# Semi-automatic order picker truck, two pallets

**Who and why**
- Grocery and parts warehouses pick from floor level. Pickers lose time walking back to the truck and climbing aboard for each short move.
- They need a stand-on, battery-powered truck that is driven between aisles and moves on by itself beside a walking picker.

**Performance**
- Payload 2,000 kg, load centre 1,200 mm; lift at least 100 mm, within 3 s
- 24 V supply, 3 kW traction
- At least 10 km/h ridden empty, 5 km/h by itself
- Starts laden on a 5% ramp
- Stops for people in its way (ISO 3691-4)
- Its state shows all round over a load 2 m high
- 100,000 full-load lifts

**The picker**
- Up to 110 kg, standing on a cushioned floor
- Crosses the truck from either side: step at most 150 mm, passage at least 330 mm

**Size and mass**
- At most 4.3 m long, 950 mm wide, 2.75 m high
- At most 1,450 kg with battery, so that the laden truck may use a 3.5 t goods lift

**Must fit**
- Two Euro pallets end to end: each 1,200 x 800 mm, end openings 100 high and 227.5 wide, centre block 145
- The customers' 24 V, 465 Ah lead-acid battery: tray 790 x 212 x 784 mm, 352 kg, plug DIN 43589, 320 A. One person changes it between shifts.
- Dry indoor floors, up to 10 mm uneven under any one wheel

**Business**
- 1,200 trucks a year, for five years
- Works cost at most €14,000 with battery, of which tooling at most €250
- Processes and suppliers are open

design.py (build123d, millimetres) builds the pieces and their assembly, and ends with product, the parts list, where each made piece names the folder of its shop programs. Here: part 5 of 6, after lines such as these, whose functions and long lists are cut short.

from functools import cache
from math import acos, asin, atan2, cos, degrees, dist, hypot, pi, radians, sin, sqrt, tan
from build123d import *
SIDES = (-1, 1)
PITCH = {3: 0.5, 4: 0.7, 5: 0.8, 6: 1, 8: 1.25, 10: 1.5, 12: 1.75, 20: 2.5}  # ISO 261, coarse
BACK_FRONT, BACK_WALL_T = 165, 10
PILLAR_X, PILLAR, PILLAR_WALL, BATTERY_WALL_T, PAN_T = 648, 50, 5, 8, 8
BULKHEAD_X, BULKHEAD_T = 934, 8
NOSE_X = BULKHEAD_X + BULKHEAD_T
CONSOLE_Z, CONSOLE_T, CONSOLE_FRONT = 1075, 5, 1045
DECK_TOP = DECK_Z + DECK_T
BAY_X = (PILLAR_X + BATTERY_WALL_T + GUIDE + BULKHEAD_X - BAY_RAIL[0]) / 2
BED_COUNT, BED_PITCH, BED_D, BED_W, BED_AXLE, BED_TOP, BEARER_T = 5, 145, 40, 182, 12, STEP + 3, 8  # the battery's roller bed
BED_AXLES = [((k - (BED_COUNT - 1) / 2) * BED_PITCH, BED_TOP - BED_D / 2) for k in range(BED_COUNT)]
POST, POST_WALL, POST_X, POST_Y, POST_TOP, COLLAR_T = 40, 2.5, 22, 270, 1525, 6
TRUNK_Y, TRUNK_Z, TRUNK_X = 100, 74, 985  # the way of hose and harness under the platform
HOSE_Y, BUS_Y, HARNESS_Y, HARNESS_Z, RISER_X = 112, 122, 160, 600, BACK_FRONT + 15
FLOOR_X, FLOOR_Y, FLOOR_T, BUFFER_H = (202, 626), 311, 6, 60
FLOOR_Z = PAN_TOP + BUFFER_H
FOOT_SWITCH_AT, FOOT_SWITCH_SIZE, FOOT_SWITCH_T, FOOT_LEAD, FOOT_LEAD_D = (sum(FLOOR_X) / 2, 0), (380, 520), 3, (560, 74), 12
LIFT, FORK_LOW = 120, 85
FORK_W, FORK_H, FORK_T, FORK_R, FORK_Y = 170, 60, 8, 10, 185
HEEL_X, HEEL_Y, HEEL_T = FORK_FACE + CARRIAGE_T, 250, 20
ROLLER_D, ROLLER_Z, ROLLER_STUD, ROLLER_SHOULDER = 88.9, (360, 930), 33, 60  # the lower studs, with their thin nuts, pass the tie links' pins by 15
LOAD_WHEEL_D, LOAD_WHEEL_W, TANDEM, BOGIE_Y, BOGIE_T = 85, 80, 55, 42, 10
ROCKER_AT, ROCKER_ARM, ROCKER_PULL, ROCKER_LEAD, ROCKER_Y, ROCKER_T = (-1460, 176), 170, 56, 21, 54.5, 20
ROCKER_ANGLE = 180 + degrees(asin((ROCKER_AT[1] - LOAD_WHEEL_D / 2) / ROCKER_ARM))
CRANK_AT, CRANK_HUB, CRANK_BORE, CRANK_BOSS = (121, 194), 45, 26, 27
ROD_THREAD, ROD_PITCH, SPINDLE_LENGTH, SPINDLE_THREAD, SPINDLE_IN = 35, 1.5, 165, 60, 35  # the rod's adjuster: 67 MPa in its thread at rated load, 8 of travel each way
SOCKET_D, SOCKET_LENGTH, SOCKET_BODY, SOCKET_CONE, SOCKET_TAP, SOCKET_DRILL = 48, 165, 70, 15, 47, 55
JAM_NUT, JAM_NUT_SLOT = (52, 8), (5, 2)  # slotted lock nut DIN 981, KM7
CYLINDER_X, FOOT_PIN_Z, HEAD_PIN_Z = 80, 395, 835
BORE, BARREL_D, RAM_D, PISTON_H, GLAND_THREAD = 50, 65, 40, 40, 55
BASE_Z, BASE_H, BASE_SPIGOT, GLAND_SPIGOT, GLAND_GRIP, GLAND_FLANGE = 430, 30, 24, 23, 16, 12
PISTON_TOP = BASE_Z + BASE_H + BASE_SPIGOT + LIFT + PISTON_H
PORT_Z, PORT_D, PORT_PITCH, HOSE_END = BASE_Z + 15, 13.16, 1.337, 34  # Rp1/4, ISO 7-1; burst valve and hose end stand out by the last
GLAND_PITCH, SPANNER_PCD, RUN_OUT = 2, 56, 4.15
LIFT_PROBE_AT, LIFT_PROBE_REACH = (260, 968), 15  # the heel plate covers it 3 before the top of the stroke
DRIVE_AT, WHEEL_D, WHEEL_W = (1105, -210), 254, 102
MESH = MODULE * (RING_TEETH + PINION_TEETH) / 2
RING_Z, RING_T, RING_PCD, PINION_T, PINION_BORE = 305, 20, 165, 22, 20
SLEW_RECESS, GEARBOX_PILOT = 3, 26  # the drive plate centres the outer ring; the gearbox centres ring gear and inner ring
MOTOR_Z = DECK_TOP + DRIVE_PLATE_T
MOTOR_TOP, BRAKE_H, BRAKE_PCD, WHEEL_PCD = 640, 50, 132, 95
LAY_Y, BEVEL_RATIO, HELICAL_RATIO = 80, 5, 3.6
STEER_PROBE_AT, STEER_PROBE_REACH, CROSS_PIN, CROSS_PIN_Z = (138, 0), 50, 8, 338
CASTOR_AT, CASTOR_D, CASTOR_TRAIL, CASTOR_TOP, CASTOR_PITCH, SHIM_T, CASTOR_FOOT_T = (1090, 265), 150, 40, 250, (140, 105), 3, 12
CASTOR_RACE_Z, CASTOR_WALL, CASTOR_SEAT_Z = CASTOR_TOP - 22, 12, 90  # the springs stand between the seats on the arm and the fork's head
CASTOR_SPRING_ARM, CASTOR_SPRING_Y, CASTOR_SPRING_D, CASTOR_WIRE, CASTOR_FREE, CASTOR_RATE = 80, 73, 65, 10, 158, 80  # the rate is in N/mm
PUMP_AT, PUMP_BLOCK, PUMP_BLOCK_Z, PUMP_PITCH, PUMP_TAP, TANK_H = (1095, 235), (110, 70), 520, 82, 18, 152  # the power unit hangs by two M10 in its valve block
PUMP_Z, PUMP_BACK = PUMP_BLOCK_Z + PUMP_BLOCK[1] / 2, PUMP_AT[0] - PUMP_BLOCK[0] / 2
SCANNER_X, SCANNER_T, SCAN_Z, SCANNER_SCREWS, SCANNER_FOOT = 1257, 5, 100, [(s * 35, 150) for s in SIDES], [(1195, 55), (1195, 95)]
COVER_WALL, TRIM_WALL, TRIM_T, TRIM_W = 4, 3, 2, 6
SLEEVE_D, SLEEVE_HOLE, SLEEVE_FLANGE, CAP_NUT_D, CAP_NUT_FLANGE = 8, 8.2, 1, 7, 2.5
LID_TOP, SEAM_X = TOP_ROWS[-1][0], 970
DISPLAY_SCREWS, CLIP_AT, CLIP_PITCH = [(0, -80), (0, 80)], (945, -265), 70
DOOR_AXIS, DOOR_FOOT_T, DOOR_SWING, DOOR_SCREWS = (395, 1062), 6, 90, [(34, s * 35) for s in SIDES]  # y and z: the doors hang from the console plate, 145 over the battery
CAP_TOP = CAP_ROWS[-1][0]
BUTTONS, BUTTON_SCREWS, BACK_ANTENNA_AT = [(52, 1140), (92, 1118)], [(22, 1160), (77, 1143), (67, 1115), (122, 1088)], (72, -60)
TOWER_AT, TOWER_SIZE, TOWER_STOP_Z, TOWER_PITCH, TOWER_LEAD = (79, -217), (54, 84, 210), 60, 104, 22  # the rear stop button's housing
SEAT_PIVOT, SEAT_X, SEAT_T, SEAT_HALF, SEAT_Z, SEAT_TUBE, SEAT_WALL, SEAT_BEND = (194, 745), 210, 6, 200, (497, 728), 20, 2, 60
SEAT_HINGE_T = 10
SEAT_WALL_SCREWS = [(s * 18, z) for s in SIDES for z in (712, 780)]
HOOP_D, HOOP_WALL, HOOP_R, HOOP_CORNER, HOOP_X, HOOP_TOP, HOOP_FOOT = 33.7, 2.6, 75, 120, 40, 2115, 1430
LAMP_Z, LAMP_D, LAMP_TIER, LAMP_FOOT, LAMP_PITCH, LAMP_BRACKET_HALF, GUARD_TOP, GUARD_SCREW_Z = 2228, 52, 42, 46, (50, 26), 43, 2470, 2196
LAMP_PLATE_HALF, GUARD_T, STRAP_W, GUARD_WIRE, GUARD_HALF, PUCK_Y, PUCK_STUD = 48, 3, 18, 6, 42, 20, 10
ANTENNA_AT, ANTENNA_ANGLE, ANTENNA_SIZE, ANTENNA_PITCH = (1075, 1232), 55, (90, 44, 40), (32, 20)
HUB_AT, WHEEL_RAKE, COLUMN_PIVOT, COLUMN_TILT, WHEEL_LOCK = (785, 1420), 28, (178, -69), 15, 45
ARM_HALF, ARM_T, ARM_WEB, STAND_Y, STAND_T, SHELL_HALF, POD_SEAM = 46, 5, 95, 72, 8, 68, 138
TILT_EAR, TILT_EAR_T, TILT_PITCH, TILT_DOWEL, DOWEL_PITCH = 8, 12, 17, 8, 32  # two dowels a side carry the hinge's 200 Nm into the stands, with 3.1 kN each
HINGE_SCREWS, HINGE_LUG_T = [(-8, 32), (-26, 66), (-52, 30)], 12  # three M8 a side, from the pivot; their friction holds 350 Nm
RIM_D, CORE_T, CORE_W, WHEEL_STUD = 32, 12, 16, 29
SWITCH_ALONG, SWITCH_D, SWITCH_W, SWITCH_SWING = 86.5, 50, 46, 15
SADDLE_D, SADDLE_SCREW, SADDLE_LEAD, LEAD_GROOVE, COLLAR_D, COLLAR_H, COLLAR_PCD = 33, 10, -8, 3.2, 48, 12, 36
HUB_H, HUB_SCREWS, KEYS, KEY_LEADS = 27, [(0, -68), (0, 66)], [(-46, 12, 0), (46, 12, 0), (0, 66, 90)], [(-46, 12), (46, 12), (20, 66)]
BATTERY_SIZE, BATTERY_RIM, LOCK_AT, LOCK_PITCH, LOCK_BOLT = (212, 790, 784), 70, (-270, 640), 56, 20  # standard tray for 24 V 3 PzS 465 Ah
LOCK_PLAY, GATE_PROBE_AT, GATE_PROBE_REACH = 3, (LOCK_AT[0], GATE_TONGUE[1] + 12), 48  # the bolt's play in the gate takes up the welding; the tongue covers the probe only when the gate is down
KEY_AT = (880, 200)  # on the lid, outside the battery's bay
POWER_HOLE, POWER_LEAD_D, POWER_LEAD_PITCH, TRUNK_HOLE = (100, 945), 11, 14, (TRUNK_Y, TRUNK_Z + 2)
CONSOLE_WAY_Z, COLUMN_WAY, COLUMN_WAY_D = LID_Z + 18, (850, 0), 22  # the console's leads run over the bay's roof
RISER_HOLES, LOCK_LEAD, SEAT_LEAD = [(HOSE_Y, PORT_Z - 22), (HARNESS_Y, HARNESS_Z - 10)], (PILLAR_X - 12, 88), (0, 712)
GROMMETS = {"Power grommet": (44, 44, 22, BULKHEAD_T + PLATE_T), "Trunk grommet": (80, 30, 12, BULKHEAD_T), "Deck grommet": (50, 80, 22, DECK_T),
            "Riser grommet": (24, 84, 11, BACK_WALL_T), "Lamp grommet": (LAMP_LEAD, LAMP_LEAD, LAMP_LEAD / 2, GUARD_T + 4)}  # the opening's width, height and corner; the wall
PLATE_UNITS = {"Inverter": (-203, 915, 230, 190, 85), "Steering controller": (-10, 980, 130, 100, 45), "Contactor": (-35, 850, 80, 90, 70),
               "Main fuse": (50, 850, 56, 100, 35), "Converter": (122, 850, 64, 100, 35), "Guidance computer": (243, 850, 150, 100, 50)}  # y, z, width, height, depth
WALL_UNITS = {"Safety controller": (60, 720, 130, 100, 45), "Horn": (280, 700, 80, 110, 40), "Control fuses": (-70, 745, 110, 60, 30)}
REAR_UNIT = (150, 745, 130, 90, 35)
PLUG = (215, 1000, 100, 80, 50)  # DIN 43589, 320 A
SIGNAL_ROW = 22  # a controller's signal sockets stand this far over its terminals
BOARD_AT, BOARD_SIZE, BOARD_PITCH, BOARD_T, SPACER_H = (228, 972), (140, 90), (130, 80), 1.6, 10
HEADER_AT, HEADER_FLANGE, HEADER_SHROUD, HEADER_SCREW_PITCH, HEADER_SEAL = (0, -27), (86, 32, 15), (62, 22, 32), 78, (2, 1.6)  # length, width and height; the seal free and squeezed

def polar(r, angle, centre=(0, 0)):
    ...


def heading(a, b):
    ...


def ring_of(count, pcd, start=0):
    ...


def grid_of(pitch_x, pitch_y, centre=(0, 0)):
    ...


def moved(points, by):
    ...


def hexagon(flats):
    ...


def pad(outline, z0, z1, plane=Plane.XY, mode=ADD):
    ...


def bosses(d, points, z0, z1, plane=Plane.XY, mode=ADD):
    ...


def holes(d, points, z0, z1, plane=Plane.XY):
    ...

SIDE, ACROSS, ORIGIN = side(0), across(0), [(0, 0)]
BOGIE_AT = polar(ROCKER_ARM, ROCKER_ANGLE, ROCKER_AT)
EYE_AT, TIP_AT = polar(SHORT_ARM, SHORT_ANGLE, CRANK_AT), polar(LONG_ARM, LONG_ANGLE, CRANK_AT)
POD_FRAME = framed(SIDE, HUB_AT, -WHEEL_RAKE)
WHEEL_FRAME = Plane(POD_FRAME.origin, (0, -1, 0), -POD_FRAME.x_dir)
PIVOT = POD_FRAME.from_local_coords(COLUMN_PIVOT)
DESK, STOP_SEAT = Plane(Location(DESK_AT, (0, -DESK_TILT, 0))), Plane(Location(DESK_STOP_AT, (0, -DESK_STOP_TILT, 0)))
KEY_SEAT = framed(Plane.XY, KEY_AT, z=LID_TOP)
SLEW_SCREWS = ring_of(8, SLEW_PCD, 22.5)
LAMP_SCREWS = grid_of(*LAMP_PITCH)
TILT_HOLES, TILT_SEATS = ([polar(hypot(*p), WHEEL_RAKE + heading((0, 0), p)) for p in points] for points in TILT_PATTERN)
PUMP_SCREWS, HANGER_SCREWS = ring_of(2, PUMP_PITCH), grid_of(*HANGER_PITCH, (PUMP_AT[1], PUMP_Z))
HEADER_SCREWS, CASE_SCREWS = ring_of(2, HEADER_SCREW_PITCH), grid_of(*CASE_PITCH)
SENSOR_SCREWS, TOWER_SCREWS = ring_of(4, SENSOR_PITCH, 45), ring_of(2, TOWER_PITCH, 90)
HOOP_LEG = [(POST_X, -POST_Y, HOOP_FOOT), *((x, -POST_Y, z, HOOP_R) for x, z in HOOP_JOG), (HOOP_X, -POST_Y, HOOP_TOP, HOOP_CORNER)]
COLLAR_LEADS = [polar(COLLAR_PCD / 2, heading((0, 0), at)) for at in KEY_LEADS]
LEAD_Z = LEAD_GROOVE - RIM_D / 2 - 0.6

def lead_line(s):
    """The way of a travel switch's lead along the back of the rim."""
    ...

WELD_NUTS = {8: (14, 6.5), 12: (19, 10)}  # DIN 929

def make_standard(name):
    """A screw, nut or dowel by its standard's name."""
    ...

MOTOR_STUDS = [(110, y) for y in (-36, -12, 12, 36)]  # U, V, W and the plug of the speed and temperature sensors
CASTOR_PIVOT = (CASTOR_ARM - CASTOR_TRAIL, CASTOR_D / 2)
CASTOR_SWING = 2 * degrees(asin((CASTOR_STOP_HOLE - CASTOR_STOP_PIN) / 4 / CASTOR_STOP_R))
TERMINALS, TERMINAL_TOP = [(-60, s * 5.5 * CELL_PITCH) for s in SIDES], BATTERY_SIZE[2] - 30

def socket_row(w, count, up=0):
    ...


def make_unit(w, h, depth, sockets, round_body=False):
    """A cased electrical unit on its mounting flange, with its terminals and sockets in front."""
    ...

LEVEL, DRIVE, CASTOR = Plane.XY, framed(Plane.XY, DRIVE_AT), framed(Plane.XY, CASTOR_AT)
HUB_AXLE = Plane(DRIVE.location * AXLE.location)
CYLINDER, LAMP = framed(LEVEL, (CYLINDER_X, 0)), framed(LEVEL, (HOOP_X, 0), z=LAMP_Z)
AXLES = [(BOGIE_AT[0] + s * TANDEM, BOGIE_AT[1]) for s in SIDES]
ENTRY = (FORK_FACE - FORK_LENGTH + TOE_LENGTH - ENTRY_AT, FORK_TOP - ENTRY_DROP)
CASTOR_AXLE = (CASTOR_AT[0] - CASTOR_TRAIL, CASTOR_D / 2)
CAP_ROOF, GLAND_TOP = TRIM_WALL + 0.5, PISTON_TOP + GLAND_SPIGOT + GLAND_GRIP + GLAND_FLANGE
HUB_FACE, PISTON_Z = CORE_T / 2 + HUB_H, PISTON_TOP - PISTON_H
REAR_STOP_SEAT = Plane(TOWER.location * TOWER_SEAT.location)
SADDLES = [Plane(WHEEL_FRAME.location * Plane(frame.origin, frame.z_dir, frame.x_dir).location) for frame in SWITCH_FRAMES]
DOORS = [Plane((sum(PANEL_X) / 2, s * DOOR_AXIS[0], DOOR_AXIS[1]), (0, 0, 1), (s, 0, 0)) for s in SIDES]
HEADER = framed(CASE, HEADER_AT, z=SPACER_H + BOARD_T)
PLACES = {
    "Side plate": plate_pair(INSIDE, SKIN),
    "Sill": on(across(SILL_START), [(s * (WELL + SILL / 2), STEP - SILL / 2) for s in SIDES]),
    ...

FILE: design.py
# Screws in tapped metal, the guide rollers' nuts and the cylinder's gland go in with medium-strength threadlocker.
FASTENERS = {
    "Roller nut": "ISO4035 M20", "Entry pin": "ISO2338 16x140", "Cross pin": "ISO2338 8x35", "Tilt dowel": "ISO2338 8x20",
    "Gate peg": "ISO4762 M8x12", "Pump bracket screw": "ISO4762 M8x16", "Board cover screw": "ISO7380 M6x10", "Header screw": "ISO7380 M3x8",
    "Wheel bolt": "ISO4762 M12x25", "Ring screw": "ISO4762 M8x50", "Slew screw": "ISO4762 M8x35", "Motor screw": "ISO4762 M10x30", "Brake screw": "ISO4762 M6x60",
    "Steering screw": "ISO4762 M8x25", "Drive bolt": "ISO4762 M12x35", "Castor screw": "ISO4762 M10x25", "Pump screw": "ISO4762 M10x20", "Scanner screw": "ISO4762 M6x12",
    "Bracket screw": "ISO4762 M8x20", "Plate screw": "ISO4762 M6x16", "Unit screw": "ISO4762 M5x10", "Wall screw": "ISO4762 M5x10", "Plug screw": "ISO4762 M5x10",
    "Module screw": "ISO4762 M5x10", "Board screw": "ISO4762 M3x6", "Lock screw": "ISO7380 M6x10", "Door screw": "ISO4762 M5x12", "Bumper bolt": "ISO10642 M12x30",
    "Bumper screw": "ISO10642 M8x30", "Nose pad screw": "ISO7380 M8x25", "Corner pad screw": "ISO7380 M8x20", "Hood screw": "ISO7380 M6x10",
    "Lid screw": "TAPPING 6.3x90", "Front cap screw": "TAPPING 6.3x90", "Display screw": "ISO7380 M4x10", "Clip screw": "ISO7380 M4x8", "Knee screw": "ISO7380 M6x10",
    "Liner screw": "ISO7380 M6x10", "Cap screw": "ISO7380 M5x12", "Tie plug": "ISO7380 M10x10", "Buffer screw": "ISO7380 M8x20", "Floor screw": "ISO10642 M8x16",
    "Edge screw": "ISO7380 M5x12", "Pad screw": "ISO7380 M6x16", "Leaf screw": "ISO7380 M6x16", "Seat screw": "ISO7380 M8x20",
    "Hoop screw": "ISO4762 M8x50", "Hoop nut": "ISO7040 M8", "Lamp screw": "ISO4762 M5x10", "Guard screw": "ISO7380 M5x16", "Bar screw": "ISO7380 M5x16",
    "Guard nut": "ISO7040 M5", "Bar nut": "ISO7040 M5", "Puck nut": "ISO7040 M5", "Lamp bolt": "ISO4762 M6x50", "Lamp nut": "ISO7040 M6",
    "Housing screw": "ISO7380 M5x16", "Housing nut": "ISO7040 M5", "Button screw": "TAPPING 2.9x6.5", "Saddle screw": "ISO7380 M5x20",
    "Leg screw": "ISO7380 M5x20", "Antenna screw": "ISO7380 M5x12", "Tilt screw": "ISO4762 M8x20", "Arm screw": "ISO7380 M8x16", "Shell screw": "ISO7380 M3x8",
    "Cheek screw": "ISO7380 M5x10", "Sensor screw": "ISO4762 M6x16", "Wheel nut": "ISO7040 M12", "Hub screw": "TAPPING 4.2x25",
}
SOCKETS = {"Inverter": 8, "Steering controller": 6, "Contactor": 3, "Main fuse": 2, "Converter": 2, "Guidance computer": 4, "Safety controller": 7, "Horn": 1, "Control fuses": 5, "Battery plug": 2, "Backrest module": 5}
SIGNALS = {"Guidance computer": 2, "Steering controller": 3, "Inverter": 3, "Safety controller": 3}  # latched sockets in a second row, in the order in which CAN passes through the units
DEMAND, BUS_OUT, BUS_IN = -3, -2, -1
UNITS = {**PLATE_UNITS, **WALL_UNITS, "Battery plug": PLUG, "Backrest module": REAR_UNIT}


def sockets_of(name):
    w = UNITS[name][2]
    return socket_row(w, SOCKETS[name]) + socket_row(w, SIGNALS.get(name, 0), SIGNAL_ROW)


def make_board_spacer():
    with BuildPart() as part:
        pad(hexagon(5.5), 0, SPACER_H)
        bosses(3, ORIGIN, -6, 0)
        holes(3, ORIGIN, SPACER_H - 6, SPACER_H)
    return part.part


def placed(name, piece=None):
    """All copies of a piece; fasteners and cased units are built from their tables."""
    piece = piece or (make_standard(FASTENERS[name]) if name in FASTENERS else make_unit(*UNITS[name][2:], sockets_of(name), name == "Horn"))
    return [place * piece for place in PLACES[name]]


# ======== Names of copies, joins and steps of assembly

def named(*names):
    """Copies by piece name ("Sill"), or one by one ("Sill-2")."""
    return [copy for name in names for copy in ([f"{name}-{k + 1}" for k in range(len(PLACES[name]))] if name in PLACES else [name])]


def share(k, parts, *names):
    """The k-th of so many equal shares of each piece's copies: the near or far fork's, or one wheel's."""
    return [copy for name in names for copies in [named(name)] for copy in copies[k * len(copies) // parts:(k + 1) * len(copies) // parts]]


def joined(kind, first, second):
    """Joins the copies of first to those of second: in pairs, or several to one."""
    a, b = (named(*([x] if isinstance(x, str) else x)) for x in (first, second))
    count = max(len(a), len(b))
    return [[a[k * len(a) // count], b[k * len(b) // count], kind] for k in range(count)]


def put(names, way=(0, 0, 1), travel=60):
    return [{"put": named(*([names] if isinstance(names, str) else names)), "from": list(way), "travel": travel}]


def led(names, *path):
    return [{"put": named(*([names] if isinstance(names, str) else names)), "path": [list(move) for move in path]}]


def inserted(*names, travel=None, way=1):
    """Steps for copies that go in along their own z axes, one step for each direction."""
    steps = []
    for name in names:
        ways = {}
        for copy in named(name):
            piece, _, number = copy.rpartition("-")
            ways.setdefault(tuple(round(way * v, 4) + 0.0 for v in Plane(PLACES[piece][int(number) - 1]).z_dir), []).append(copy)
        length = float((FASTENERS.get(piece, "") + "x20").split("x")[1])
        steps += [step for direction, copies in ways.items() for step in put(copies, direction, travel or length + 15)]
    return steps


def group(name, *steps):
    return [{"group": name, "steps": [step for part in steps for step in part]}]


UP, DOWN, FORE, AFT, NEAR, FAR = (0, 0, 1), (0, 0, -1), (1, 0, 0), (-1, 0, 0), (0, -1, 0), (0, 1, 0)


def from_sides(names, travel=60):
    return put(share(0, 2, names), NEAR, travel) + put(share(1, 2, names), FAR, travel)


def wheel_steps(k):
    inner, outer, shim = (share(k, 4, name) for name in ("Bearing inner ring", "Bearing outer ring", "Axle shim"))
    return group(f"wheel {k + 1}", put(f"Wheel axle-{k + 1}"), put(f"Load wheel-{k + 1}", NEAR, 100),
                 *(put([inner[j], outer[j]], way, 40) + put(shim[j], way, 20) for j, way in enumerate((NEAR, FAR))))


def linkage_steps(k):
    """One fork's rocker, with its bogie and its pull rod."""
    n, mine = k + 1, lambda name: share(k, 2, name)
    rod_way = tuple(Plane(PLACES["Rod socket"][k]).z_dir)
    return (wheel_steps(2 * k) + wheel_steps(2 * k + 1)
            + group(f"bogie {n}", put(mine("Bogie plate")[0]), put(f"@wheel {2 * k + 1}", FAR), put(f"@wheel {2 * k + 2}", FAR), put(mine("Bogie plate")[1], FAR), put(mine("Axle spring pin"), UP, 40))
            + group(f"eye rod {n}", put(mine("Eye rod")), put(mine("Rod eye"), rod_way, 90), inserted(*mine("Rod spindle"), travel=90, way=-1), inserted(*mine("Jam nut"), travel=60, way=-1))
            + group(f"rod {n}", put(mine("Pull rod")), put(mine("Rod head"), AFT), put(mine("Rod socket"), rod_way, 90), put(f"@eye rod {n}", rod_way))
            + group(f"rocker {n}", put(mine("Rocker bridge")), put(mine("Rocker plate")[0], NEAR), put(mine("Rocker plate")[1], FAR), inserted(*mine("Pivot bush"), *mine("Bogie bush"), *mine("Rod bush")),
                    put(f"@bogie {n}", DOWN, 120), put(mine("Rocker pin"), NEAR, 160), put(mine("Bogie spring pin"), DOWN, 40),
                    put(f"@rod {n}", rod_way, 80), put(mine("Pull pin"), NEAR, 160), inserted(*mine("Rod spring pin"), travel=35, way=-1)))


def crank_steps(k):
    """One fork's bell crank, with its tie link."""
    n, mine = k + 1, lambda name: share(k, 2, name)
    return (group(f"link {n}", put(mine("Tie link")), inserted(*mine("Link bush")))
            + group(f"crank {n}", put(mine("Crank hub")), put(mine("Crank plate")[0], NEAR), put(mine("Crank plate")[1], FAR), inserted(*mine("Hub bush"), *mine("Eye bush")), put(f"@link {n}", UP),
                    inserted(f"Lever pin-{3 * k + 1}", travel=75), inserted(f"Circlip-{3 * k + 1}", travel=15)))


# ======== Cables and hose

def lead(d, finish, *corners, free=0, on_body="chassis"):
    """A cable along corners, bent to over three diameters; its last corners (free of them) ride on the column."""
    points, through = [Vector(c[:3]) if isinstance(c, tuple) else c for c in corners], []
    for k, p in enumerate(points):
        body = "column" if k >= len(points) - free else on_body
        ways = [(b - a).normalized() for a, b in zip(points[max(k - 1, 0):k + 1], points[max(k - 1, 0) + 1:k + 2])]
        if len(ways) == 1:
            through.append([body, tuple(p), tuple(ways[0])])
            continue
        radius = corners[k][3] if isinstance(corners[k], tuple) and len(corners[k]) > 3 else 3.3 * d
        reach = radius * tan(acos(min(ways[0].dot(ways[1]), 1)) / 2)
        through += [[body, tuple(p - ways[0] * reach), tuple(ways[0])], [body, tuple(p + ways[1] * reach), tuple(ways[1])]]
    return {"d": d, "finish": finish, "through": through}


def socket(name, k, out=0):
    """The k-th terminal of a cased unit, or a point this far in front of it."""
    return tuple(Plane(PLACES[name][0]).from_local_coords((*sockets_of(name)[k], UNITS[name][4] + 8 + out)))


BOARD_LEADS = {name: (10 * k - 25, y) for y, names in ((5, ("plus", "brake", "contactor", "valve", "horn", "fan")), (-5, ("stop", "lock", "pressure", "bus", "minus"))) for k, name in enumerate(names)}


def board_plug(name):
    """Where a lead enters the stop board's plug; each core has a contact of its own."""
    return in_frame(HEADER, *BOARD_LEADS[name], HEADER_SHROUD[2])


def bridge(a, b, x):
    """From one terminal out to x, and back into another."""
    return a, (x, *a[1:]), (x, *b[1:]), b


def onto(a, b):
    """From a terminal forward, across, and down onto b."""
    return a, (b[0], *a[1:]), (*b[:2], a[2]), b


def under_floor(y, x=TRUNK_X):
    """Down through the deck and rearward through the bulkhead."""
    return (x, y, 440), (x, y, TRUNK_Z)


def to_console(a, x, y):
    """From a terminal up in front of the console plate, to run rearward over it."""
    return a, (x, *a[1:]), (x, y, CONSOLE_Z - 30), (x, y, CONSOLE_WAY_Z)


def to_column(name, x, y, along, aside):
    """From a controller up through the lid and the column, past the hinge's button, to the steering sensor's plug."""
    return lead(5, "black rubber", *to_console(socket(name, DEMAND), x, y), (COLUMN_WAY[0], y, CONSOLE_WAY_Z), (COLUMN_WAY[0], y, LID_TOP + 12), (818 + along, -aside, 1205 - along),
                *(in_frame(POD_FRAME, *p) for p in ((138 + along, -125, aside), (138 + along, -60, aside), (138 + along, 0, -y), (ARM_WEB + 10, 0, -y))), free=4)


def to_cap(k, y):
    """From the backrest module up through the top plate."""
    return socket("Backrest module", k), socket("Backrest module", k, 40), (76, y, 900)


def in_frame(frame, *point):
    return tuple(frame.from_local_coords(point))


def along_rim(s):
    """From the collar of the hand wheel's shaft, in the rim's groove, up into one travel switch."""
    line = lead_line(s)
    corners = [(*polar(COLLAR_D / 2, heading((0, 0), line[0])), LEAD_Z), *line, (*line[-1][:2], CORE_T / 2)]
    return [(*in_frame(WHEEL_FRAME, x, y, z), *r) for x, y, z, *r in corners]


def up_backrest(trunk_y, y, z, k, out):
    """From the nose under the platform and up the back wall, to a socket of the backrest module."""
    return (*under_floor(trunk_y), (700, trunk_y, TRUNK_Z), (640, y, TRUNK_Z), (RISER_X, y, TRUNK_Z), (RISER_X, y, z), (60, y, z), socket("Backrest module", k, out), socket("Backrest module", k))


def cable_list():
    red, black, signal, s = "red rubber", "black rubber", "grey plastic", socket
    minus, plus = (in_frame(Plane(PLACES["Battery"][0]), *p, TERMINAL_TOP) for p in TERMINALS)
    studs, plug_side = [in_frame(DRIVE, *p, 590) for p in MOTOR_STUDS], (BULKHEAD_X - 45, PLUG[0] - PLUG[2] / 2 + 2)
    pump = [(PUMP_AT[0] + 20, PUMP_AT[1] + k * 20, 782) for k in SIDES]
    through_wall = lambda dz, x: ((*plug_side, PLUG[1] + dz), (plug_side[0], POWER_HOLE[0], POWER_HOLE[1] + dz), (x, POWER_HOLE[0], POWER_HOLE[1] + dz))
    bus = [board_plug("bus"), *(s(name, k) for name in SIGNALS for k in (BUS_IN, BUS_OUT))]
    lock_switch = (PILLAR_X - 12, LOCK_AT[0] + 30, LOCK_AT[1])
    probe, scanner = in_frame(DRIVE, *STEER_PROBE_AT, MOTOR_Z + 20), (SCANNER_X + 30, 0, SCAN_Z + 84)
    pressure, rear_stop, tower_way = (PUMP_AT[0] + 80, PUMP_AT[1] + 30, PUMP_BLOCK_Z + 45), in_frame(REAR_STOP_SEAT, 0, 0, -36), (TOWER_AT[0], TOWER_AT[1] + TOWER_LEAD)
    hoop = [(x, -y, *rest) for x, y, *rest in HOOP_LEG[1:]]
    return [
        *(lead(11, colour, pole, (*pole[:2], PLUG[1]), (pole[0], *s("Battery plug", k)[1:]), s("Battery plug", k)) for colour, pole, k in ((red, plus, 0), (black, minus, 1))),
        lead(POWER_LEAD_D, red, *through_wall(POWER_LEAD_PITCH / 2, 1060), s("Main fuse", 1, 67), s("Main fuse", 1)),
        lead(POWER_LEAD_D, black, *through_wall(-POWER_LEAD_PITCH / 2, 1100), s("Inverter", 6, 57), s("Inverter", 6)),
        lead(11, red, *bridge(s("Main fuse", 0), s("Contactor", 0), 1080)),
        lead(11, red, *bridge(s("Contactor", 2), s("Inverter", 5), 1090)),
        *(lead(d, black, s("Inverter", k), s("Inverter", k, 80), (*stud[:2], 740), stud) for k, stud, d in zip(range(4), studs, (11, 11, 11, 5))),
        lead(11, black, *onto(s("Inverter", 4), pump[0])),
        lead(11, red, *onto(s("Contactor", 2), pump[1])),
        lead(5, red, *bridge(s("Main fuse", 0), s("Control fuses", 0), 1062)),
        lead(5, red, *bridge(s("Control fuses", 1), s("Steering controller", 0), 1050)),
        lead(5, black, *bridge(s("Inverter", 6), s("Steering controller", 0), 1070)),
        *(lead(d, black, s("Steering controller", k), (DRIVE_AT[0] + 30, *s("Steering controller", k)[1:]), in_frame(DRIVE, 0, MESH + y, 740), in_frame(DRIVE, 0, MESH + y, 640)) for d, k, y in ((9, 1, -18), (5, 2, 18))),
        lead(4, signal, s("Steering controller", 3), (1150, *s("Steering controller", 3)[1:]), (probe[0] - 25, -110, 640), (probe[0] - 10, -110, 450), (*probe[:2], 440), probe),
        lead(4, red, *bridge(s("Main fuse", 0), s("Control fuses", 3), 1038)),
        *(lead(4, red, *to_console(s("Control fuses", k), 1064, KEY_AT[1] + dy), (KEY_AT[0], KEY_AT[1] + dy, CONSOLE_WAY_Z), in_frame(KEY_SEAT, 0, dy, -36)) for k, dy in ((2, -4), (4, 4))),
        *(lead(4, red, *bridge(s("Control fuses", 4), end, x)) for end, x in ((s("Converter", 0), 1036), (board_plug("plus"), 1022), (s("Inverter", 7), 1060), (s("Steering controller", 4), 1056))),
        *(lead(4, black, *bridge(s("Inverter", 6), end, x)) for end, x in ((s("Converter", 0), 1062), (board_plug("minus"), 1068))),
        lead(6, black, *bridge(s("Converter", 1), s("Guidance computer", 0), 1040)),
        lead(6, black, *bridge(s("Converter", 1), s("Safety controller", 2), 1030)),
        lead(5, signal, *onto(board_plug("brake"), in_frame(DRIVE, *polar(48, 60), MOTOR_TOP + BRAKE_H + 8))),
        lead(4, signal, *bridge(board_plug("contactor"), s("Contactor", 1), 1052)),
        lead(4, signal, *onto(board_plug("valve"), (PUMP_AT[0] + 22, PUMP_AT[1] - 92, PUMP_BLOCK_Z + 53))),
        lead(4, signal, *bridge(board_plug("horn"), s("Horn", 0), 1026)),
        lead(4, signal, board_plug("fan"), (1065, *board_plug("fan")[1:]), (1065, -340, 800), (NOSE_X + 50, -375, 800), (NOSE_X + 50, -375, 771)),
        lead(5, signal, *bridge(board_plug("stop"), s("Safety controller", 1), 1046)),
        *(lead(5, signal, *bridge(a, b, x)) for a, b, x in zip(bus[::2], bus[1::2], (1034, 1042, 1075, 1094))),
        *(lead(5, signal, *bridge(s("Safety controller", 5), end, x)) for end, x in ((s("Inverter", 3), 1082), (s("Steering controller", 5), 1056))),
        lead(4, signal, *bridge(s("Safety controller", 6), s("Contactor", 1), 1058)),
        lead(4, signal, board_plug("pressure"), (1070, *board_plug("pressure")[1:]), (*pressure[:2], 830), pressure),
        lead(6, signal, s("Safety controller", 0), (1205, *s("Safety controller", 0)[1:]), (1205, 0, 420), (*scanner[:2], 410), scanner),
        to_column("Inverter", 1062, -5.2, 0, 11), to_column("Steering controller", 1056, 0, 5.5, -11), to_column("Safety controller", 1070, 5.2, 0, -11),
        *(lead(6, signal, *to_console(start, 1066, y), (790, y, CONSOLE_WAY_Z), in_frame(seat, 0, 0, -70), in_frame(seat, 0, 0, depth))
          for start, y, seat, depth in ((s("Guidance computer", 1), 24, DESK, -18), (s("Safety controller", 4), -24, STOP_SEAT, -36))),
        lead(4, signal, board_plug("lock"), (1030, *board_plug("lock")[1:]), (1030, LOCK_LEAD[1], 790), (1030, LOCK_LEAD[1], 590), *under_floor(LOCK_LEAD[1]), (*LOCK_LEAD, TRUNK_Z), (*LOCK_LEAD, 400),
             (LOCK_LEAD[0], lock_switch[1] + 60, lock_switch[2] + 3), (*lock_switch[:2], lock_switch[2] + 3)),
        lead(3, signal, (*lock_switch[:2], lock_switch[2] - 3), *((lock_switch[0], lock_switch[1] + 25, z) for z in (lock_switch[2] - 3, GATE_PROBE_AT[1])), (lock_switch[0], GATE_PROBE_AT[0] + 6, GATE_PROBE_AT[1])),
        *(lead(3, black, s("Guidance computer", n), (1085, *s("Guidance computer", n)[1:]), (1085, k * 264, 1090), (1085, k * 264, 1177), (1085, k * 236, 1177), (1085, k * 236, 1208)) for k, n in zip(SIDES, (2, 3))),
        lead(4, signal, s("Safety controller", 6), s("Safety controller", 6, 25), (1020, FOOT_LEAD[1], 590), *under_floor(FOOT_LEAD[1]), (*FOOT_LEAD, TRUNK_Z), (*FOOT_LEAD, FLOOR_Z - 2)),
        lead(10, black, s("Safety controller", 3), s("Safety controller", 3, 45), (1030, BUS_Y + 9, 590), *up_backrest(BUS_Y + 9, HARNESS_Y, HARNESS_Z, 0, 56)),
        lead(5, signal, bus[-1], s("Safety controller", BUS_OUT, 32), (1015, BUS_Y, 590), *up_backrest(BUS_Y, HARNESS_Y - 7.5, HARNESS_Z - 20, 4, 50)),
        lead(4, signal, s("Backrest module", 3), s("Backrest module", 3, 30), (86, HARNESS_Y, HARNESS_Z + 16), (RISER_X, HARNESS_Y, HARNESS_Z + 16), (RISER_X, LIFT_PROBE_AT[0], 700), (RISER_X, LIFT_PROBE_AT[0], LIFT_PROBE_AT[1] - 6)),
        lead(4, signal, s("Backrest module", 3), s("Backrest module", 3, 22), (90, 66, SEAT_LEAD[1]), (130, 66, SEAT_LEAD[1]), (130, *SEAT_LEAD), (BACK_FRONT, *SEAT_LEAD)),
        lead(5, signal, *to_cap(2, 120), (76, 120, 1150), (*tower_way, 1150), (*tower_way, rear_stop[2]), rear_stop),
        *(lead(4, signal, *to_cap(2, 140), (76, 140, 1070), (x, k * 362, 1070), (x, k * 364, z - 8), (x, k * 372, z - 8)) for k in SIDES for x, z in BUTTONS),
        lead(4, black, *to_cap(1, 160), (76, 160, 1120), (BACK_ANTENNA_AT[0], BACK_ANTENNA_AT[1] + 75, 1180), (BACK_ANTENNA_AT[0], BACK_ANTENNA_AT[1] + 75, CAP_TOP + 20), (BACK_ANTENNA_AT[0], BACK_ANTENNA_AT[1] + 45, CAP_TOP + 20)),
        lead(5, black, s("Backrest module", 1), s("Backrest module", 1, 85), (POST_X + 9, 165, 987), (POST_X + 9, POST_Y, 987), (POST_X + 9, POST_Y, 1510), *hoop, (HOOP_X, 0, HOOP_TOP - 8), (HOOP_X, 0, LAMP_Z)),
        lead(3, black, in_frame(LAMP, 0, PUCK_Y, LAMP_FOOT + 4 * LAMP_TIER + 12), (HOOP_X, PUCK_Y, GUARD_TOP - PUCK_STUD)),  # the antenna's lead, from the lamp's hollow core
        *(lead(3, black, *along_rim(k), on_body="hand wheel") for k in SIDES),
        *(lead(2, black, *(in_frame(WHEEL_FRAME, *p) for p in ((*key, HUB_FACE), (*key, HUB_FACE / 2), (*plug, HUB_FACE / 2), (*plug, -CORE_T / 2 - 4))), on_body="hand wheel") for key, plug in zip(KEY_LEADS, COLLAR_LEADS)),
        lead(12, black, (PUMP_AT[0] - 30, PUMP_AT[1] - 75, PUMP_Z), (PUMP_AT[0] - 30, 100, PUMP_Z), *under_floor(HOSE_Y), (RISER_X, HOSE_Y, TRUNK_Z), (RISER_X, HOSE_Y, PORT_Z),
             (CYLINDER_X, HOSE_Y, PORT_Z), (CYLINDER_X, BARREL_D / 2 + HOSE_END, PORT_Z)),  # thermoplastic hydraulic hose, DN 6, 210 bar, least radius 35
    ]


# ======== Bill of materials

RED, GREY, DARK, BLACK = "#e2301c paint", "#55595e plastic", "#3b3e42 paint", "#1d1e20 plastic"
S355, SHEET, PIN_STEEL = "structural steel S355", "steel DC01", "alloy steel 42CrMo4"
CHASSIS_PLATES = ("Side plate", "Sill", "Pillar", "Gate pillar", "Battery bearer", "Back wall", "Rear strip", "Top plate", "Guide rail", "Lift lug", "Link lug", "Battery guide", "Floor pan", "Battery wall", "Bulkhead", "Console plate", "Deck",
                  "Lid spacer", "Castor post", "Castor foot", "Hood bracket", "Battery rail", "Battery stop")
FORK_PLATES = ("Fork", "Fork toe", "Fork doubler", "Carriage plate", "Heel plate", "Crank cheek", "Cross member", "Lift rib", "Fork rib", "Pivot lug")
MADE = [
    (S355, RED, CHASSIS_PLATES),
    (S355, DARK, ("Post", "Column stand", "Bar leg", *FORK_PLATES, "Crank hub", "Crank plate", "Tie link", "Rod head", "Pull rod", "Rod socket", "Rod spindle", "Eye rod", "Rod eye", "Rocker plate", "Rocker bridge", "Bogie plate",
                  "Cylinder eye", "Cylinder base", "Cylinder barrel", "Drive plate", "Floor plate", "Bar end", "Seat pan", "Pad plate", "Wheel core")),
    ("mild steel S235", DARK, ("Scanner bracket", "Hoop", "Hoop collar", "Guard strap", "Guard wire", "Seat frame", "Battery panel", "Battery gate", "Pump bracket", "Column arm")),
    (SHEET, DARK, ("Lamp plate", "Lamp cheek", "Lamp saddle", "Accessory bar")),
    ("mild steel S235", "zinc steel", ("Castor shim", "Ram spacer", "Bumper shim")),
    (PIN_STEEL, "blackened steel", ("Lever pin", "Head pin", "Crank pin", "Ring gear", "Pinion")),
    (PIN_STEEL, "steel", ("Pivot pin", "Rocker pin", "Pull pin")),
    ("steel C45", "blackened steel", ("Wheel axle", "Gland")),
    ("steel C45", "chrome", ("Ram",)),
    ("cast steel", RED, ("Bumper",)),
    ("aluminium 5052-H32", "aluminium", ("Controller plate",)),
    ("aluminium 6063-T6", "aluminium", ("Mat edge",)),
    ("ABS", GREY, ("Hood", "Lid", "Front cap")),
    ("ABS", "#2c2e31 plastic", ("Knee panel", "Liner", "Backrest cap", "Near column shell", "Far column shell", "Near column cheek", "Far column cheek", "Hub cover", "Stop housing")),
    ("ABS", "#e2301c plastic", ("Display trim", "Hub trim")),
    ("PA6", "white plastic", ("Entry roller",)),
    ("rubber NBR", "#4a4d52 rubber", ("Mat", "Grip strip", "Nose pad", "Corner pad")),
    ("foam", "#3f4246 rubber", ("Back pad", "Seat cushion", "Wheel rim")),
    ("FR4", "green plastic", ("Stop board",)),
    ("PBT-GF30", BLACK, ("Board cover",)),
    ("foam", "black rubber", ("Board gasket",)),
]

def thread(d, points, z0, z1, plane=LEVEL, male=False, pitch=None):
    return [{"male": male, "d": d, "pitch": pitch or PITCH[d], "from": in_frame(plane, *p, z0), "to": in_frame(plane, *p, z1)} for p in points]


def bought(name, finish, grams, threads=(), **more):
    return {"bought": name, "finish": finish, "grams": grams, **({"threads": list(threads)} if threads else {}), **more}


def piece_list():
    gearbox, slew, motor = "helical-bevel wheel drive gearbox 18:1, 600 Nm, oil bath", "four-point slewing ball bearing 140 x 260, sealed", "three-phase AC traction motor 24 V 3 kW with speed and temperature sensors"
    brake, steering, wheel = "spring-applied brake 24 V 40 W 32 Nm", "steering servo motor 24 V 400 W, geared 40:1, with multi-turn encoder", "polyurethane drive wheel 254 x 102"
    castor = f"spring-loaded swivel castor 150 x 50, polyurethane, with damped swing arm, end stops and two adjustable compression springs, each {CASTOR_RATE} N/mm and {CASTOR_FREE} mm free"
    pack, lamp = "hydraulic power unit: motor 24 V 2.2 kW, gear pump 7 L/min 15 MPa, vented tank, check valve, relief valve 17 MPa, lowering valve with flow control at 7 L/min, pressure sensor", "LED signal tower 24 V 4 W, four tiers"
    display, stop, tilt = "CAN colour display 24 V 4 W", "emergency stop button 22 mm, two channels", "toothed locking hinge 200 Nm with end stops and release button"
    sensor, seat, door = "steering angle sensor 5 V, two channels, with centring spring, end stops, hollow shaft, 12-way clock spring and 24-way plug", "locking seat hinge 250 Nm with end stops and load sensor 24 V", "torque hinge 8 Nm with end stops and weld-on leaf"
    header = "sealed upright board header, 35 ways at 4 mm, 17 A, latched and keyed, with flange seal, IP67"
    throttle, roller = "proportional travel switch 5 V, two Hall channels, with centring spring and end stops", "steel conveyor roller 40 x 181 on ball bearings, axle 12, for 1.6 kN"
    button_thread = thread(22, ORIGIN, 0, -14, male=True, pitch=1.5)
    pieces = {name: {"folder": name.lower().replace(" ", "_"), "material": material, "finish": finish} for material, finish, names in MADE for name in names}
    pieces["Gland"]["threads"] = thread(GLAND_THREAD, ORIGIN, GLAND_SPIGOT, GLAND_SPIGOT + GLAND_GRIP - RUN_OUT, male=True, pitch=GLAND_PITCH)
    pieces["Rod socket"]["threads"] = thread(ROD_THREAD, ORIGIN, SOCKET_LENGTH, SOCKET_LENGTH - SOCKET_TAP, pitch=ROD_PITCH)
    pieces["Rod spindle"]["threads"] = thread(ROD_THREAD, ORIGIN, 0, SPINDLE_THREAD, male=True, pitch=ROD_PITCH)
    pieces["Cylinder barrel"]["threads"] = thread(GLAND_THREAD, ORIGIN, GLAND_TOP - GLAND_FLANGE - BASE_Z - BASE_H, PISTON_TOP + GLAND_SPIGOT - BASE_Z - BASE_H, pitch=GLAND_PITCH)
    return pieces | {name: {"bought": standard} for name, standard in FASTENERS.items()} | {
        **dict.fromkeys(("Link bush", "Foot bush", "Rod bush", "Pivot bush", "Bogie bush"), bought("flanged PTFE-lined bronze bush 20 x 23 x 21.5", "bronze", 20, material="phosphor bronze")),
        "Hub bush": bought("flanged PTFE-lined bronze bush 25 x 28 x 21.5", "bronze", 25, material="phosphor bronze"),
        "Eye bush": bought("PTFE-lined bronze bush 20 x 23 x 20", "bronze", 16, material="phosphor bronze"),
        "Circlip": bought("circlip DIN 471 20 x 1.2", "blackened steel", 1.5, material="spring steel"),
        "Crank circlip": bought("circlip DIN 471 25 x 1.2", "blackened steel", 2, material="spring steel"),
        "Breather": bought("sintered breather M5", "bronze", 2, thread(5, ORIGIN, 0, -5, male=True)),
        **{name: {"bought": f"push-in grommet {w} x {h} for a wall of {t}", "finish": "black rubber", "material": "rubber EPDM"} for name, (w, h, r, t) in GROMMETS.items()},
        "Power grommet": {"bought": "push-in sealing grommet 44 for two cables of 11 and a wall of 16", "finish": "black rubber", "material": "rubber EPDM"},
        "Plate washer": {"bought": "ISO7089 M6"},
        **dict.fromkeys(("Hood sleeve", "Knee sleeve", "Liner sleeve", "Board cover sleeve"), bought("flanged steel sleeve 6.4 x 8 x 3, a compression limiter", "zinc steel", 1.5)),
        "Cap nut": bought("flanged press-in nut M5 for plastics, knurled", "brass", 2.4, thread(5, ORIGIN, CAP_NUT_FLANGE, -TRIM_WALL)),
        "Axle shim": bought("support washer DIN 988 20 x 28 x 2", "steel", 5),
        "Wheel washer": bought("thick washer DIN 7349 13 x 30 x 6", "zinc steel", 27),
        "Jam nut": bought("slotted lock nut DIN 981 KM7, M35 x 1.5", "zinc steel", 70, thread(ROD_THREAD, ORIGIN, 0, JAM_NUT[1], pitch=ROD_PITCH)),
        "Guide roller": bought("combined track roller 88.9 with adjustable face roller, on an M20 stud", "steel", 1900, thread(20, ORIGIN, 2 - HEEL_T, -ROLLER_STUD, male=True)),
        "Load wheel": bought("polyurethane load wheel 85 x 80 on a steel core", "#c9862b plastic", 1100),
        **dict.fromkeys(("Bearing inner ring", "Bearing outer ring"), {"bought": "BEARING 6204"}),
        "Piston seal": bought("polyurethane piston U-cup 50 x 40 x 7, for 40 MPa", "#2a6fb0 rubber", 6, material="TPU"),
        "Piston guide": bought("split guide band 50 x 45 x 9.5, ISO 10766", BLACK, 5, material="acetal (POM)"),
        "Rod guide": bought("split guide band 40 x 45 x 9.5, ISO 10766", BLACK, 4, material="acetal (POM)"),
        **dict.fromkeys(("Pivot spring pin", "Bogie spring pin", "Axle spring pin", "Rod spring pin"), bought("slotted spring pin ISO 8752 5 x 30", "blackened steel", 3, material="spring steel")),
        "Bumper nut": bought("weld nut DIN 929 M12", RED, 14, thread(12, ORIGIN, 0, WELD_NUTS[12][1]), material="mild steel S235"),
        "Bumper screw nut": bought("weld nut DIN 929 M8", RED, 5, thread(8, ORIGIN, 0, WELD_NUTS[8][1]), material="mild steel S235"),
        "Wiper": bought("rod wiper 40 x 48 x 5", "black rubber", 4, material="rubber NBR"),
        "Hose fitting": bought("hose-burst valve R1/4, closing at 12 L/min, with hose end for DN 6, its taper thread sealed", "zinc steel", 70, thread(PORT_D, ORIGIN, 0, -11, male=True, pitch=PORT_PITCH)),
        "Gearbox housing": bought(gearbox, DARK, 17000, thread(8, ring_of(8, RING_PCD), RING_Z, RING_Z - 16)),
        "Gearbox output": bought(gearbox, "steel", 5000, thread(12, ring_of(5, WHEEL_PCD), -10, 6)),
        "Gearbox layshaft": bought(gearbox, "steel", 2300),
        "Gearbox input": bought(gearbox, "steel", 500),
        "Drive tyre": bought(wheel, "#c9862b plastic", 2100),
        "Drive rim": bought(wheel, DARK, 5800),
        "Slew inner ring": bought(slew, "steel", 3400),
        "Slew outer ring": bought(slew, "steel", 4100, thread(8, SLEW_SCREWS, DECK_TOP + SLEW_RECESS, DECK_TOP + SLEW_RECESS - 22)),
        "Motor stator": bought(motor, "#26282b paint", 19000, thread(6, ring_of(3, BRAKE_PCD), MOTOR_TOP, MOTOR_TOP - 14)),
        "Motor rotor": bought(motor, "steel", 10000),
        "Brake magnet": bought(brake, "zinc steel", 4000),
        "Brake disc": bought(brake, "steel", 400),
        "Steering motor": bought(steering, "aluminium", 6000),
        "Steering output": bought(steering, "steel", 700),
        "Steering probe": bought("Hall gear-tooth probe M12 x 70, 24 V, with lock nut", "brass", 35, thread(12, ORIGIN, 0, -STEER_PROBE_REACH, male=True, pitch=1)),
        "Lift probe": bought("inductive probe M12 x 35, 24 V, range 4 mm, with lock nut", "brass", 20, thread(12, ORIGIN, 0, -LIFT_PROBE_REACH, male=True, pitch=1)),
        "Gate probe": bought("inductive probe M12 x 70, 24 V, range 8 mm, with lock nut", "brass", 35, thread(12, ORIGIN, 0, -GATE_PROBE_REACH, male=True, pitch=1)),
        "Castor plate": bought(castor, "zinc steel", 1600),
        "Castor fork": bought(castor, "zinc steel", 3700),
        "Castor arm": bought(castor, "zinc steel", 3000),
        "Castor spring": bought(castor, "blackened steel", 950, material="spring steel"),
        "Castor wheel": bought(castor, "#c9862b plastic", 2400),
        "Oil tank": bought(pack, "#e6e0c8 plastic", 2800),
        "Valve block": bought(pack, "aluminium", 3500, thread(10, moved(PUMP_SCREWS, (0, PUMP_Z)), -PUMP_BLOCK[0] / 2, PUMP_TAP - PUMP_BLOCK[0] / 2, ACROSS)),
        "Pump motor": bought(pack, "#26282b paint", 8000),
        "Scanner": bought("safety laser scanner 24 V 4 W, 275 degrees", "#e8c21a plastic", 670, thread(6, SCANNER_SCREWS, 0, 10, ACROSS)),
        "Inverter": bought("traction and pump controller 24 V 350 A + 270 A, with key input, two-channel throttle input, precharge and safe torque off", BLACK, 3800),
        "Steering controller": bought("steering controller 24 V 50 A, two channels", BLACK, 900),
        "Contactor": bought("main contactor 24 V 350 A with mirror contact", BLACK, 900),
        "Main fuse": bought("fuse holder with 250 A main fuse", "#b9bcc0 plastic", 200),
        "Control fuses": bought("fuse holder with 40 A steering fuse and 10 A control fuse", "#b9bcc0 plastic", 130),
        "Converter": bought("DC/DC converter 24 V to 24 V 100 W, isolated", "aluminium", 300),
        "Guidance computer": bought("guidance computer 24 V 15 W with ultra-wideband radio", "aluminium", 900),
        "Safety controller": bought("safety controller 24 V 6 W, two channels, with CAN and speed monitor", "#e8c21a plastic", 450),
        "Horn": bought("horn 24 V 36 W", BLACK, 250),
        "Battery plug": bought("battery connector DIN 43589 320 A, plug and socket", "#8a8d90 plastic", 900),
        "Backrest module": bought("CAN input and output controller 24 V 3 W", BLACK, 300),
        "Fan": bought("fan 92 mm 24 V 4 W on a foot, with finger guards", BLACK, 160),
        "Board spacer": bought("hexagon spacer M3 x 10, male and female", "brass", 2, thread(3, ORIGIN, 0, -6, male=True) + thread(3, ORIGIN, SPACER_H, SPACER_H - 6)),
        "Board header": bought(header, BLACK, 45, thread(3, HEADER_SCREWS, HEADER_FLANGE[2], HEADER_FLANGE[2] - 7)),
        "Header seal": bought(header, "#d8202a rubber", 2, material="silicone"),
        "Battery": bought("lead-acid traction battery 24 V 465 Ah, 3 PzS, in a steel tray", DARK, 352000),
        "Battery lock": bought("indexing plunger 20 mm with rest position and sealed switch", BLACK, 450),
        "Battery roller": bought(roller, "zinc steel", 550),
        "Roller axle": bought(roller, "steel", 175),
        "Key switch": bought("key switch 22 mm, 24 V 10 A, sealed to IP67, with key", "chrome", 70, button_thread),
        "Display": bought(display, BLACK, 350, thread(4, DISPLAY_SCREWS, 0, 7)),
        "Screen": bought(display, "#c5cfe0 plastic", 10),
        "Mode screen": bought(display, "#e8eaee plastic", 8),
        "Stop button": bought(stop, "#e8c21a plastic", 45, button_thread),
        "Stop knob": bought(stop, "#d8202a plastic", 15),
        "Inching button": bought("push button 22 mm, 24 V", "stainless steel", 30, button_thread),
        **dict.fromkeys(("Panel nut", "Key nut"), bought("panel nut M22 x 1.5", BLACK, 3, thread(22, ORIGIN, 0, 5, pitch=1.5))),
        "Paper clip": bought("clipboard clip 94 mm", "chrome", 45, thread(4, ring_of(2, CLIP_PITCH, 90), 0, 5)),
        "Floor buffer": bought("waisted rubber-metal mount 50 x 60, 40 Shore, 55 N/mm, M8 inside", "black rubber", 210, thread(8, ORIGIN, 0, 14) + thread(8, ORIGIN, BUFFER_H, BUFFER_H - 14), material="rubber NR"),
        "Foot switch": bought("safety switch mat 380 x 520 x 3, 24 V, two channels, closing at 300 N", BLACK, 750),
        "Seat hinge": bought(seat, DARK, 800, thread(8, [(z - SEAT_PIVOT[1], -y) for y, z in SEAT_WALL_SCREWS], BACK_FRONT - SEAT_PIVOT[0], BACK_FRONT - SEAT_PIVOT[0] + SEAT_HINGE_T, ACROSS)),
        "Tube plug": bought("ribbed plug for tube 20 x 2", BLACK, 2.6, material="PP"),
        "Door hinge": bought(door, "zinc steel", 190),
        "Door leaf": bought(door, "steel", 100),
        "Seat leaf": bought(seat, DARK, 650),
        "Lamp base": bought(lamp, BLACK, 260, thread(5, LAMP_SCREWS, 0, 10)),
        "Clear lens": bought(lamp, "#d9e2e0 plastic", 30),
        "Green lens": bought(lamp, "#2bf08c plastic", 30),
        "Antenna puck": bought("stud antenna for ultra-wideband radio, M5", BLACK, 20, thread(5, ORIGIN, 0, -PUCK_STUD, male=True)),
        "Antenna": bought("ultra-wideband antenna unit 24 V 1 W", BLACK, 160, thread(5, grid_of(*ANTENNA_PITCH), 0, 12)),
        "Tilt shaft": bought(tilt, "steel", 500, [t for s in SIDES for t in thread(8, TILT_HOLES, s * STAND_Y, s * (STAND_Y - TILT_EAR_T))]),
        "Tilt barrel": bought(tilt, "steel", 1850, [t for s in SIDES for t in thread(8, HINGE_SCREWS, s * ARM_HALF, s * (ARM_HALF - HINGE_LUG_T))]),
        "Wheel sensor": bought(sensor, "aluminium", 450, thread(6, SENSOR_SCREWS, -ARM_WEB, 14 - ARM_WEB)),
        "Wheel shaft": bought(sensor, "steel", 260, thread(12, ORIGIN, CORE_T / 2, WHEEL_STUD, male=True)),
        "Switch saddle": bought(throttle, BLACK, 35, thread(5, [(0, SADDLE_SCREW)], CORE_T / 2, CORE_T / 2 + 9.5, ACROSS)),
        "Travel switch": bought(throttle, "#e2301c plastic", 25),
        "Rocker key": bought("self-adhesive membrane keypad 5 V, two keys, with lead", "#4a4d52 plastic", 8),
    }


# ======== Bodies and joints

FORK_NAMES = ("near", "far")


def body_list():
    bodies = {
        "chassis": named("Side plate"),
        "fork": named(*FORK_PLATES, "Guide roller", "Roller nut", "Crank pin", "Crank circlip", "Pivot pin", "Pivot spring pin", "Entry pin", "Ram", "Piston seal", "Piston guide", "Head pin", "Ram spacer", "Circlip-8"),
        "steered unit": named("Gearbox housing", "Ring gear", "Slew inner ring", "Ring screw"),
        "drive wheel": named("Gearbox output", "Drive rim", "Drive tyre", "Wheel bolt"),
        "layshaft": named("Gearbox layshaft"),
        "rotor": named("Motor rotor", "Gearbox input", "Brake disc"),
        "pinion": named("Steering output", "Pinion", "Cross pin"),
        "castor fork": named("Castor fork", "Castor spring"),
        "castor arm": named("Castor arm"),
        "castor wheel": named("Castor wheel"),
        "column": named("Tilt barrel", "Column arm", "Arm screw", "Near column shell", "Far column shell", "Shell screw", "Wheel sensor", "Sensor screw"),
        "hand wheel": named("Wheel shaft", "Wheel core", "Wheel rim", "Wheel washer", "Wheel nut", "Hub cover", "Hub screw", "Hub trim", "Rocker key", "Switch saddle", "Saddle screw"),
        "seat": named("Seat leaf", "Seat pan", "Seat frame", "Tube plug", "Seat cushion", "Leaf screw"),
    }
    for k, fork in enumerate(FORK_NAMES):
        bodies[f"{fork} crank"] = share(k, 2, "Crank hub", "Crank plate", "Hub bush", "Eye bush") + [f"Lever pin-{3 * k + 1}", f"Circlip-{3 * k + 1}"]
        bodies[f"{fork} tie link"] = share(k, 2, "Tie link", "Link bush")
        bodies[f"{fork} rod"] = share(k, 2, "Rod head", "Pull rod", "Rod socket", "Jam nut", "Rod spindle", "Eye rod", "Rod eye", "Pull pin", "Rod spring pin") + [f"Lever pin-{3 * k + 2}", f"Circlip-{3 * k + 2}"]
        bodies[f"{fork} door"] = share(k, 2, "Battery panel", "Door leaf")
        bodies[f"{fork} rocker"] = share(k, 2, "Rocker plate", "Rocker bridge", "Pivot bush", "Bogie bush", "Rod bush")
        bodies[f"{fork} bogie"] = share(k, 2, "Bogie plate", "Wheel axle", "Bearing inner ring", "Axle shim", "Axle spring pin", "Rocker pin", "Bogie spring pin")
        bodies[f"{fork} entry roller"] = share(k, 2, "Entry roller")
        bodies[f"travel switch {k + 1}"] = share(k, 2, "Travel switch")
    bodies |= {f"battery roller {k + 1}": share(k, BED_COUNT, "Battery roller") for k in range(BED_COUNT)}
    return bodies | {f"load wheel {k + 1}": share(k, 4, "Load wheel", "Bearing outer ring") for k in range(4)}


def hinge(name, on_body, at, axis=NEAR, moves=None, **more):
    return {"name": name, "type": "hinge", "on": on_body, "moves": moves or name, "at": tuple(at), "axis": tuple(axis), **more}


def at_y(point, y=0):
    return point[0], y, point[1]


def rocker_swing(lift):
    """How far the rockers fold at this lift; the floor turns the bogies back by as much."""
    return ROCKER_ANGLE - 180 - degrees(asin((ROCKER_AT[1] + lift - LOAD_WHEEL_D / 2) / ROCKER_ARM))


def lifting(*shares):
    return [{"move": {"lift": -k * LIFT, **{f"{fork} bogie": rocker_swing(-k * LIFT) for fork in FORK_NAMES}}, "seconds": 0.35, "steady": True} for k in shares]


def joint_list():
    joints = [
        hinge("steer", "chassis", (*DRIVE_AT, 341), UP, "steered unit", range=[-90, 90]),
        hinge("drive", "steered unit", HUB_AXLE.origin, FAR, "drive wheel"),
        {"name": "lift", "type": "slide", "on": "chassis", "moves": "fork", "at": (CYLINDER_X, 0, PISTON_TOP), "axis": UP, "range": [-LIFT, 0]},
        hinge("layshaft", "steered unit", in_frame(DRIVE, 0, LAY_Y, 240), UP),
        hinge("rotor", "chassis", (*DRIVE_AT, 500), UP),
        hinge("pinion", "chassis", in_frame(DRIVE, 0, MESH, MOTOR_Z), UP),
        hinge("castor swivel", "chassis", (*CASTOR_AT, CASTOR_RACE_Z + 7), UP, "castor fork", holds_by="load"),
        hinge("castor arm", "castor fork", in_frame(CASTOR, *at_y(CASTOR_PIVOT)), FAR, range=[-CASTOR_SWING, CASTOR_SWING], holds_by="load"),
        hinge("castor wheel", "castor arm", at_y(CASTOR_AXLE, CASTOR_AT[1]), FAR),
        hinge("wheel height", "chassis", PIVOT, FAR, "column", range=[0, COLUMN_TILT], holds_by=["Tilt shaft-1", "Tilt barrel-1"]),
        hinge("hand wheel", "column", in_frame(WHEEL_FRAME, 0, 0, -50), WHEEL_FRAME.z_dir, range=[-WHEEL_LOCK, WHEEL_LOCK], holds_by="hand"),
        hinge("seat", "chassis", at_y(SEAT_PIVOT), range=[0, 90], holds_by=["Seat hinge-1", "Seat leaf-1"]),
        *(hinge(f"travel switch {k + 1}", "hand wheel", frame.origin, s * frame.z_dir, range=[-SWITCH_SWING, SWITCH_SWING], holds_by="hand") for k, (s, frame) in enumerate(zip(SIDES, SADDLES))),
        *(hinge(f"battery roller {k + 1}", "chassis", (BAY_X, *axle), FORE) for k, axle in enumerate(BED_AXLES)),
    ]
    for k, (fork, s) in enumerate(zip(FORK_NAMES, SIDES)):
        y = s * FORK_Y
        joints += [hinge(f"{fork} crank", "fork", at_y(CRANK_AT, y)), hinge(f"{fork} tie link", f"{fork} crank", at_y(TIP_AT, y)),
                   hinge(f"{fork} door", "chassis", DOORS[k].origin, DOORS[k].z_dir, range=[0, DOOR_SWING], holds_by=[f"Door hinge-{k + 1}", f"Door leaf-{k + 1}"]),
                   hinge(f"{fork} rocker", "fork", at_y(ROCKER_AT, y)), hinge(f"{fork} rod", f"{fork} crank", at_y(EYE_AT, y)), hinge(f"{fork} entry roller", "fork", at_y(ENTRY, y), FAR),
                   hinge(f"{fork} bogie", f"{fork} rocker", at_y(BOGIE_AT, y), range=[0, rocker_swing(-LIFT)], holds_by="load")]
        joints += [hinge(f"load wheel {2 * k + j + 1}", f"{fork} bogie", at_y(axle, y), FAR) for j, axle in enumerate(AXLES)]
    return joints
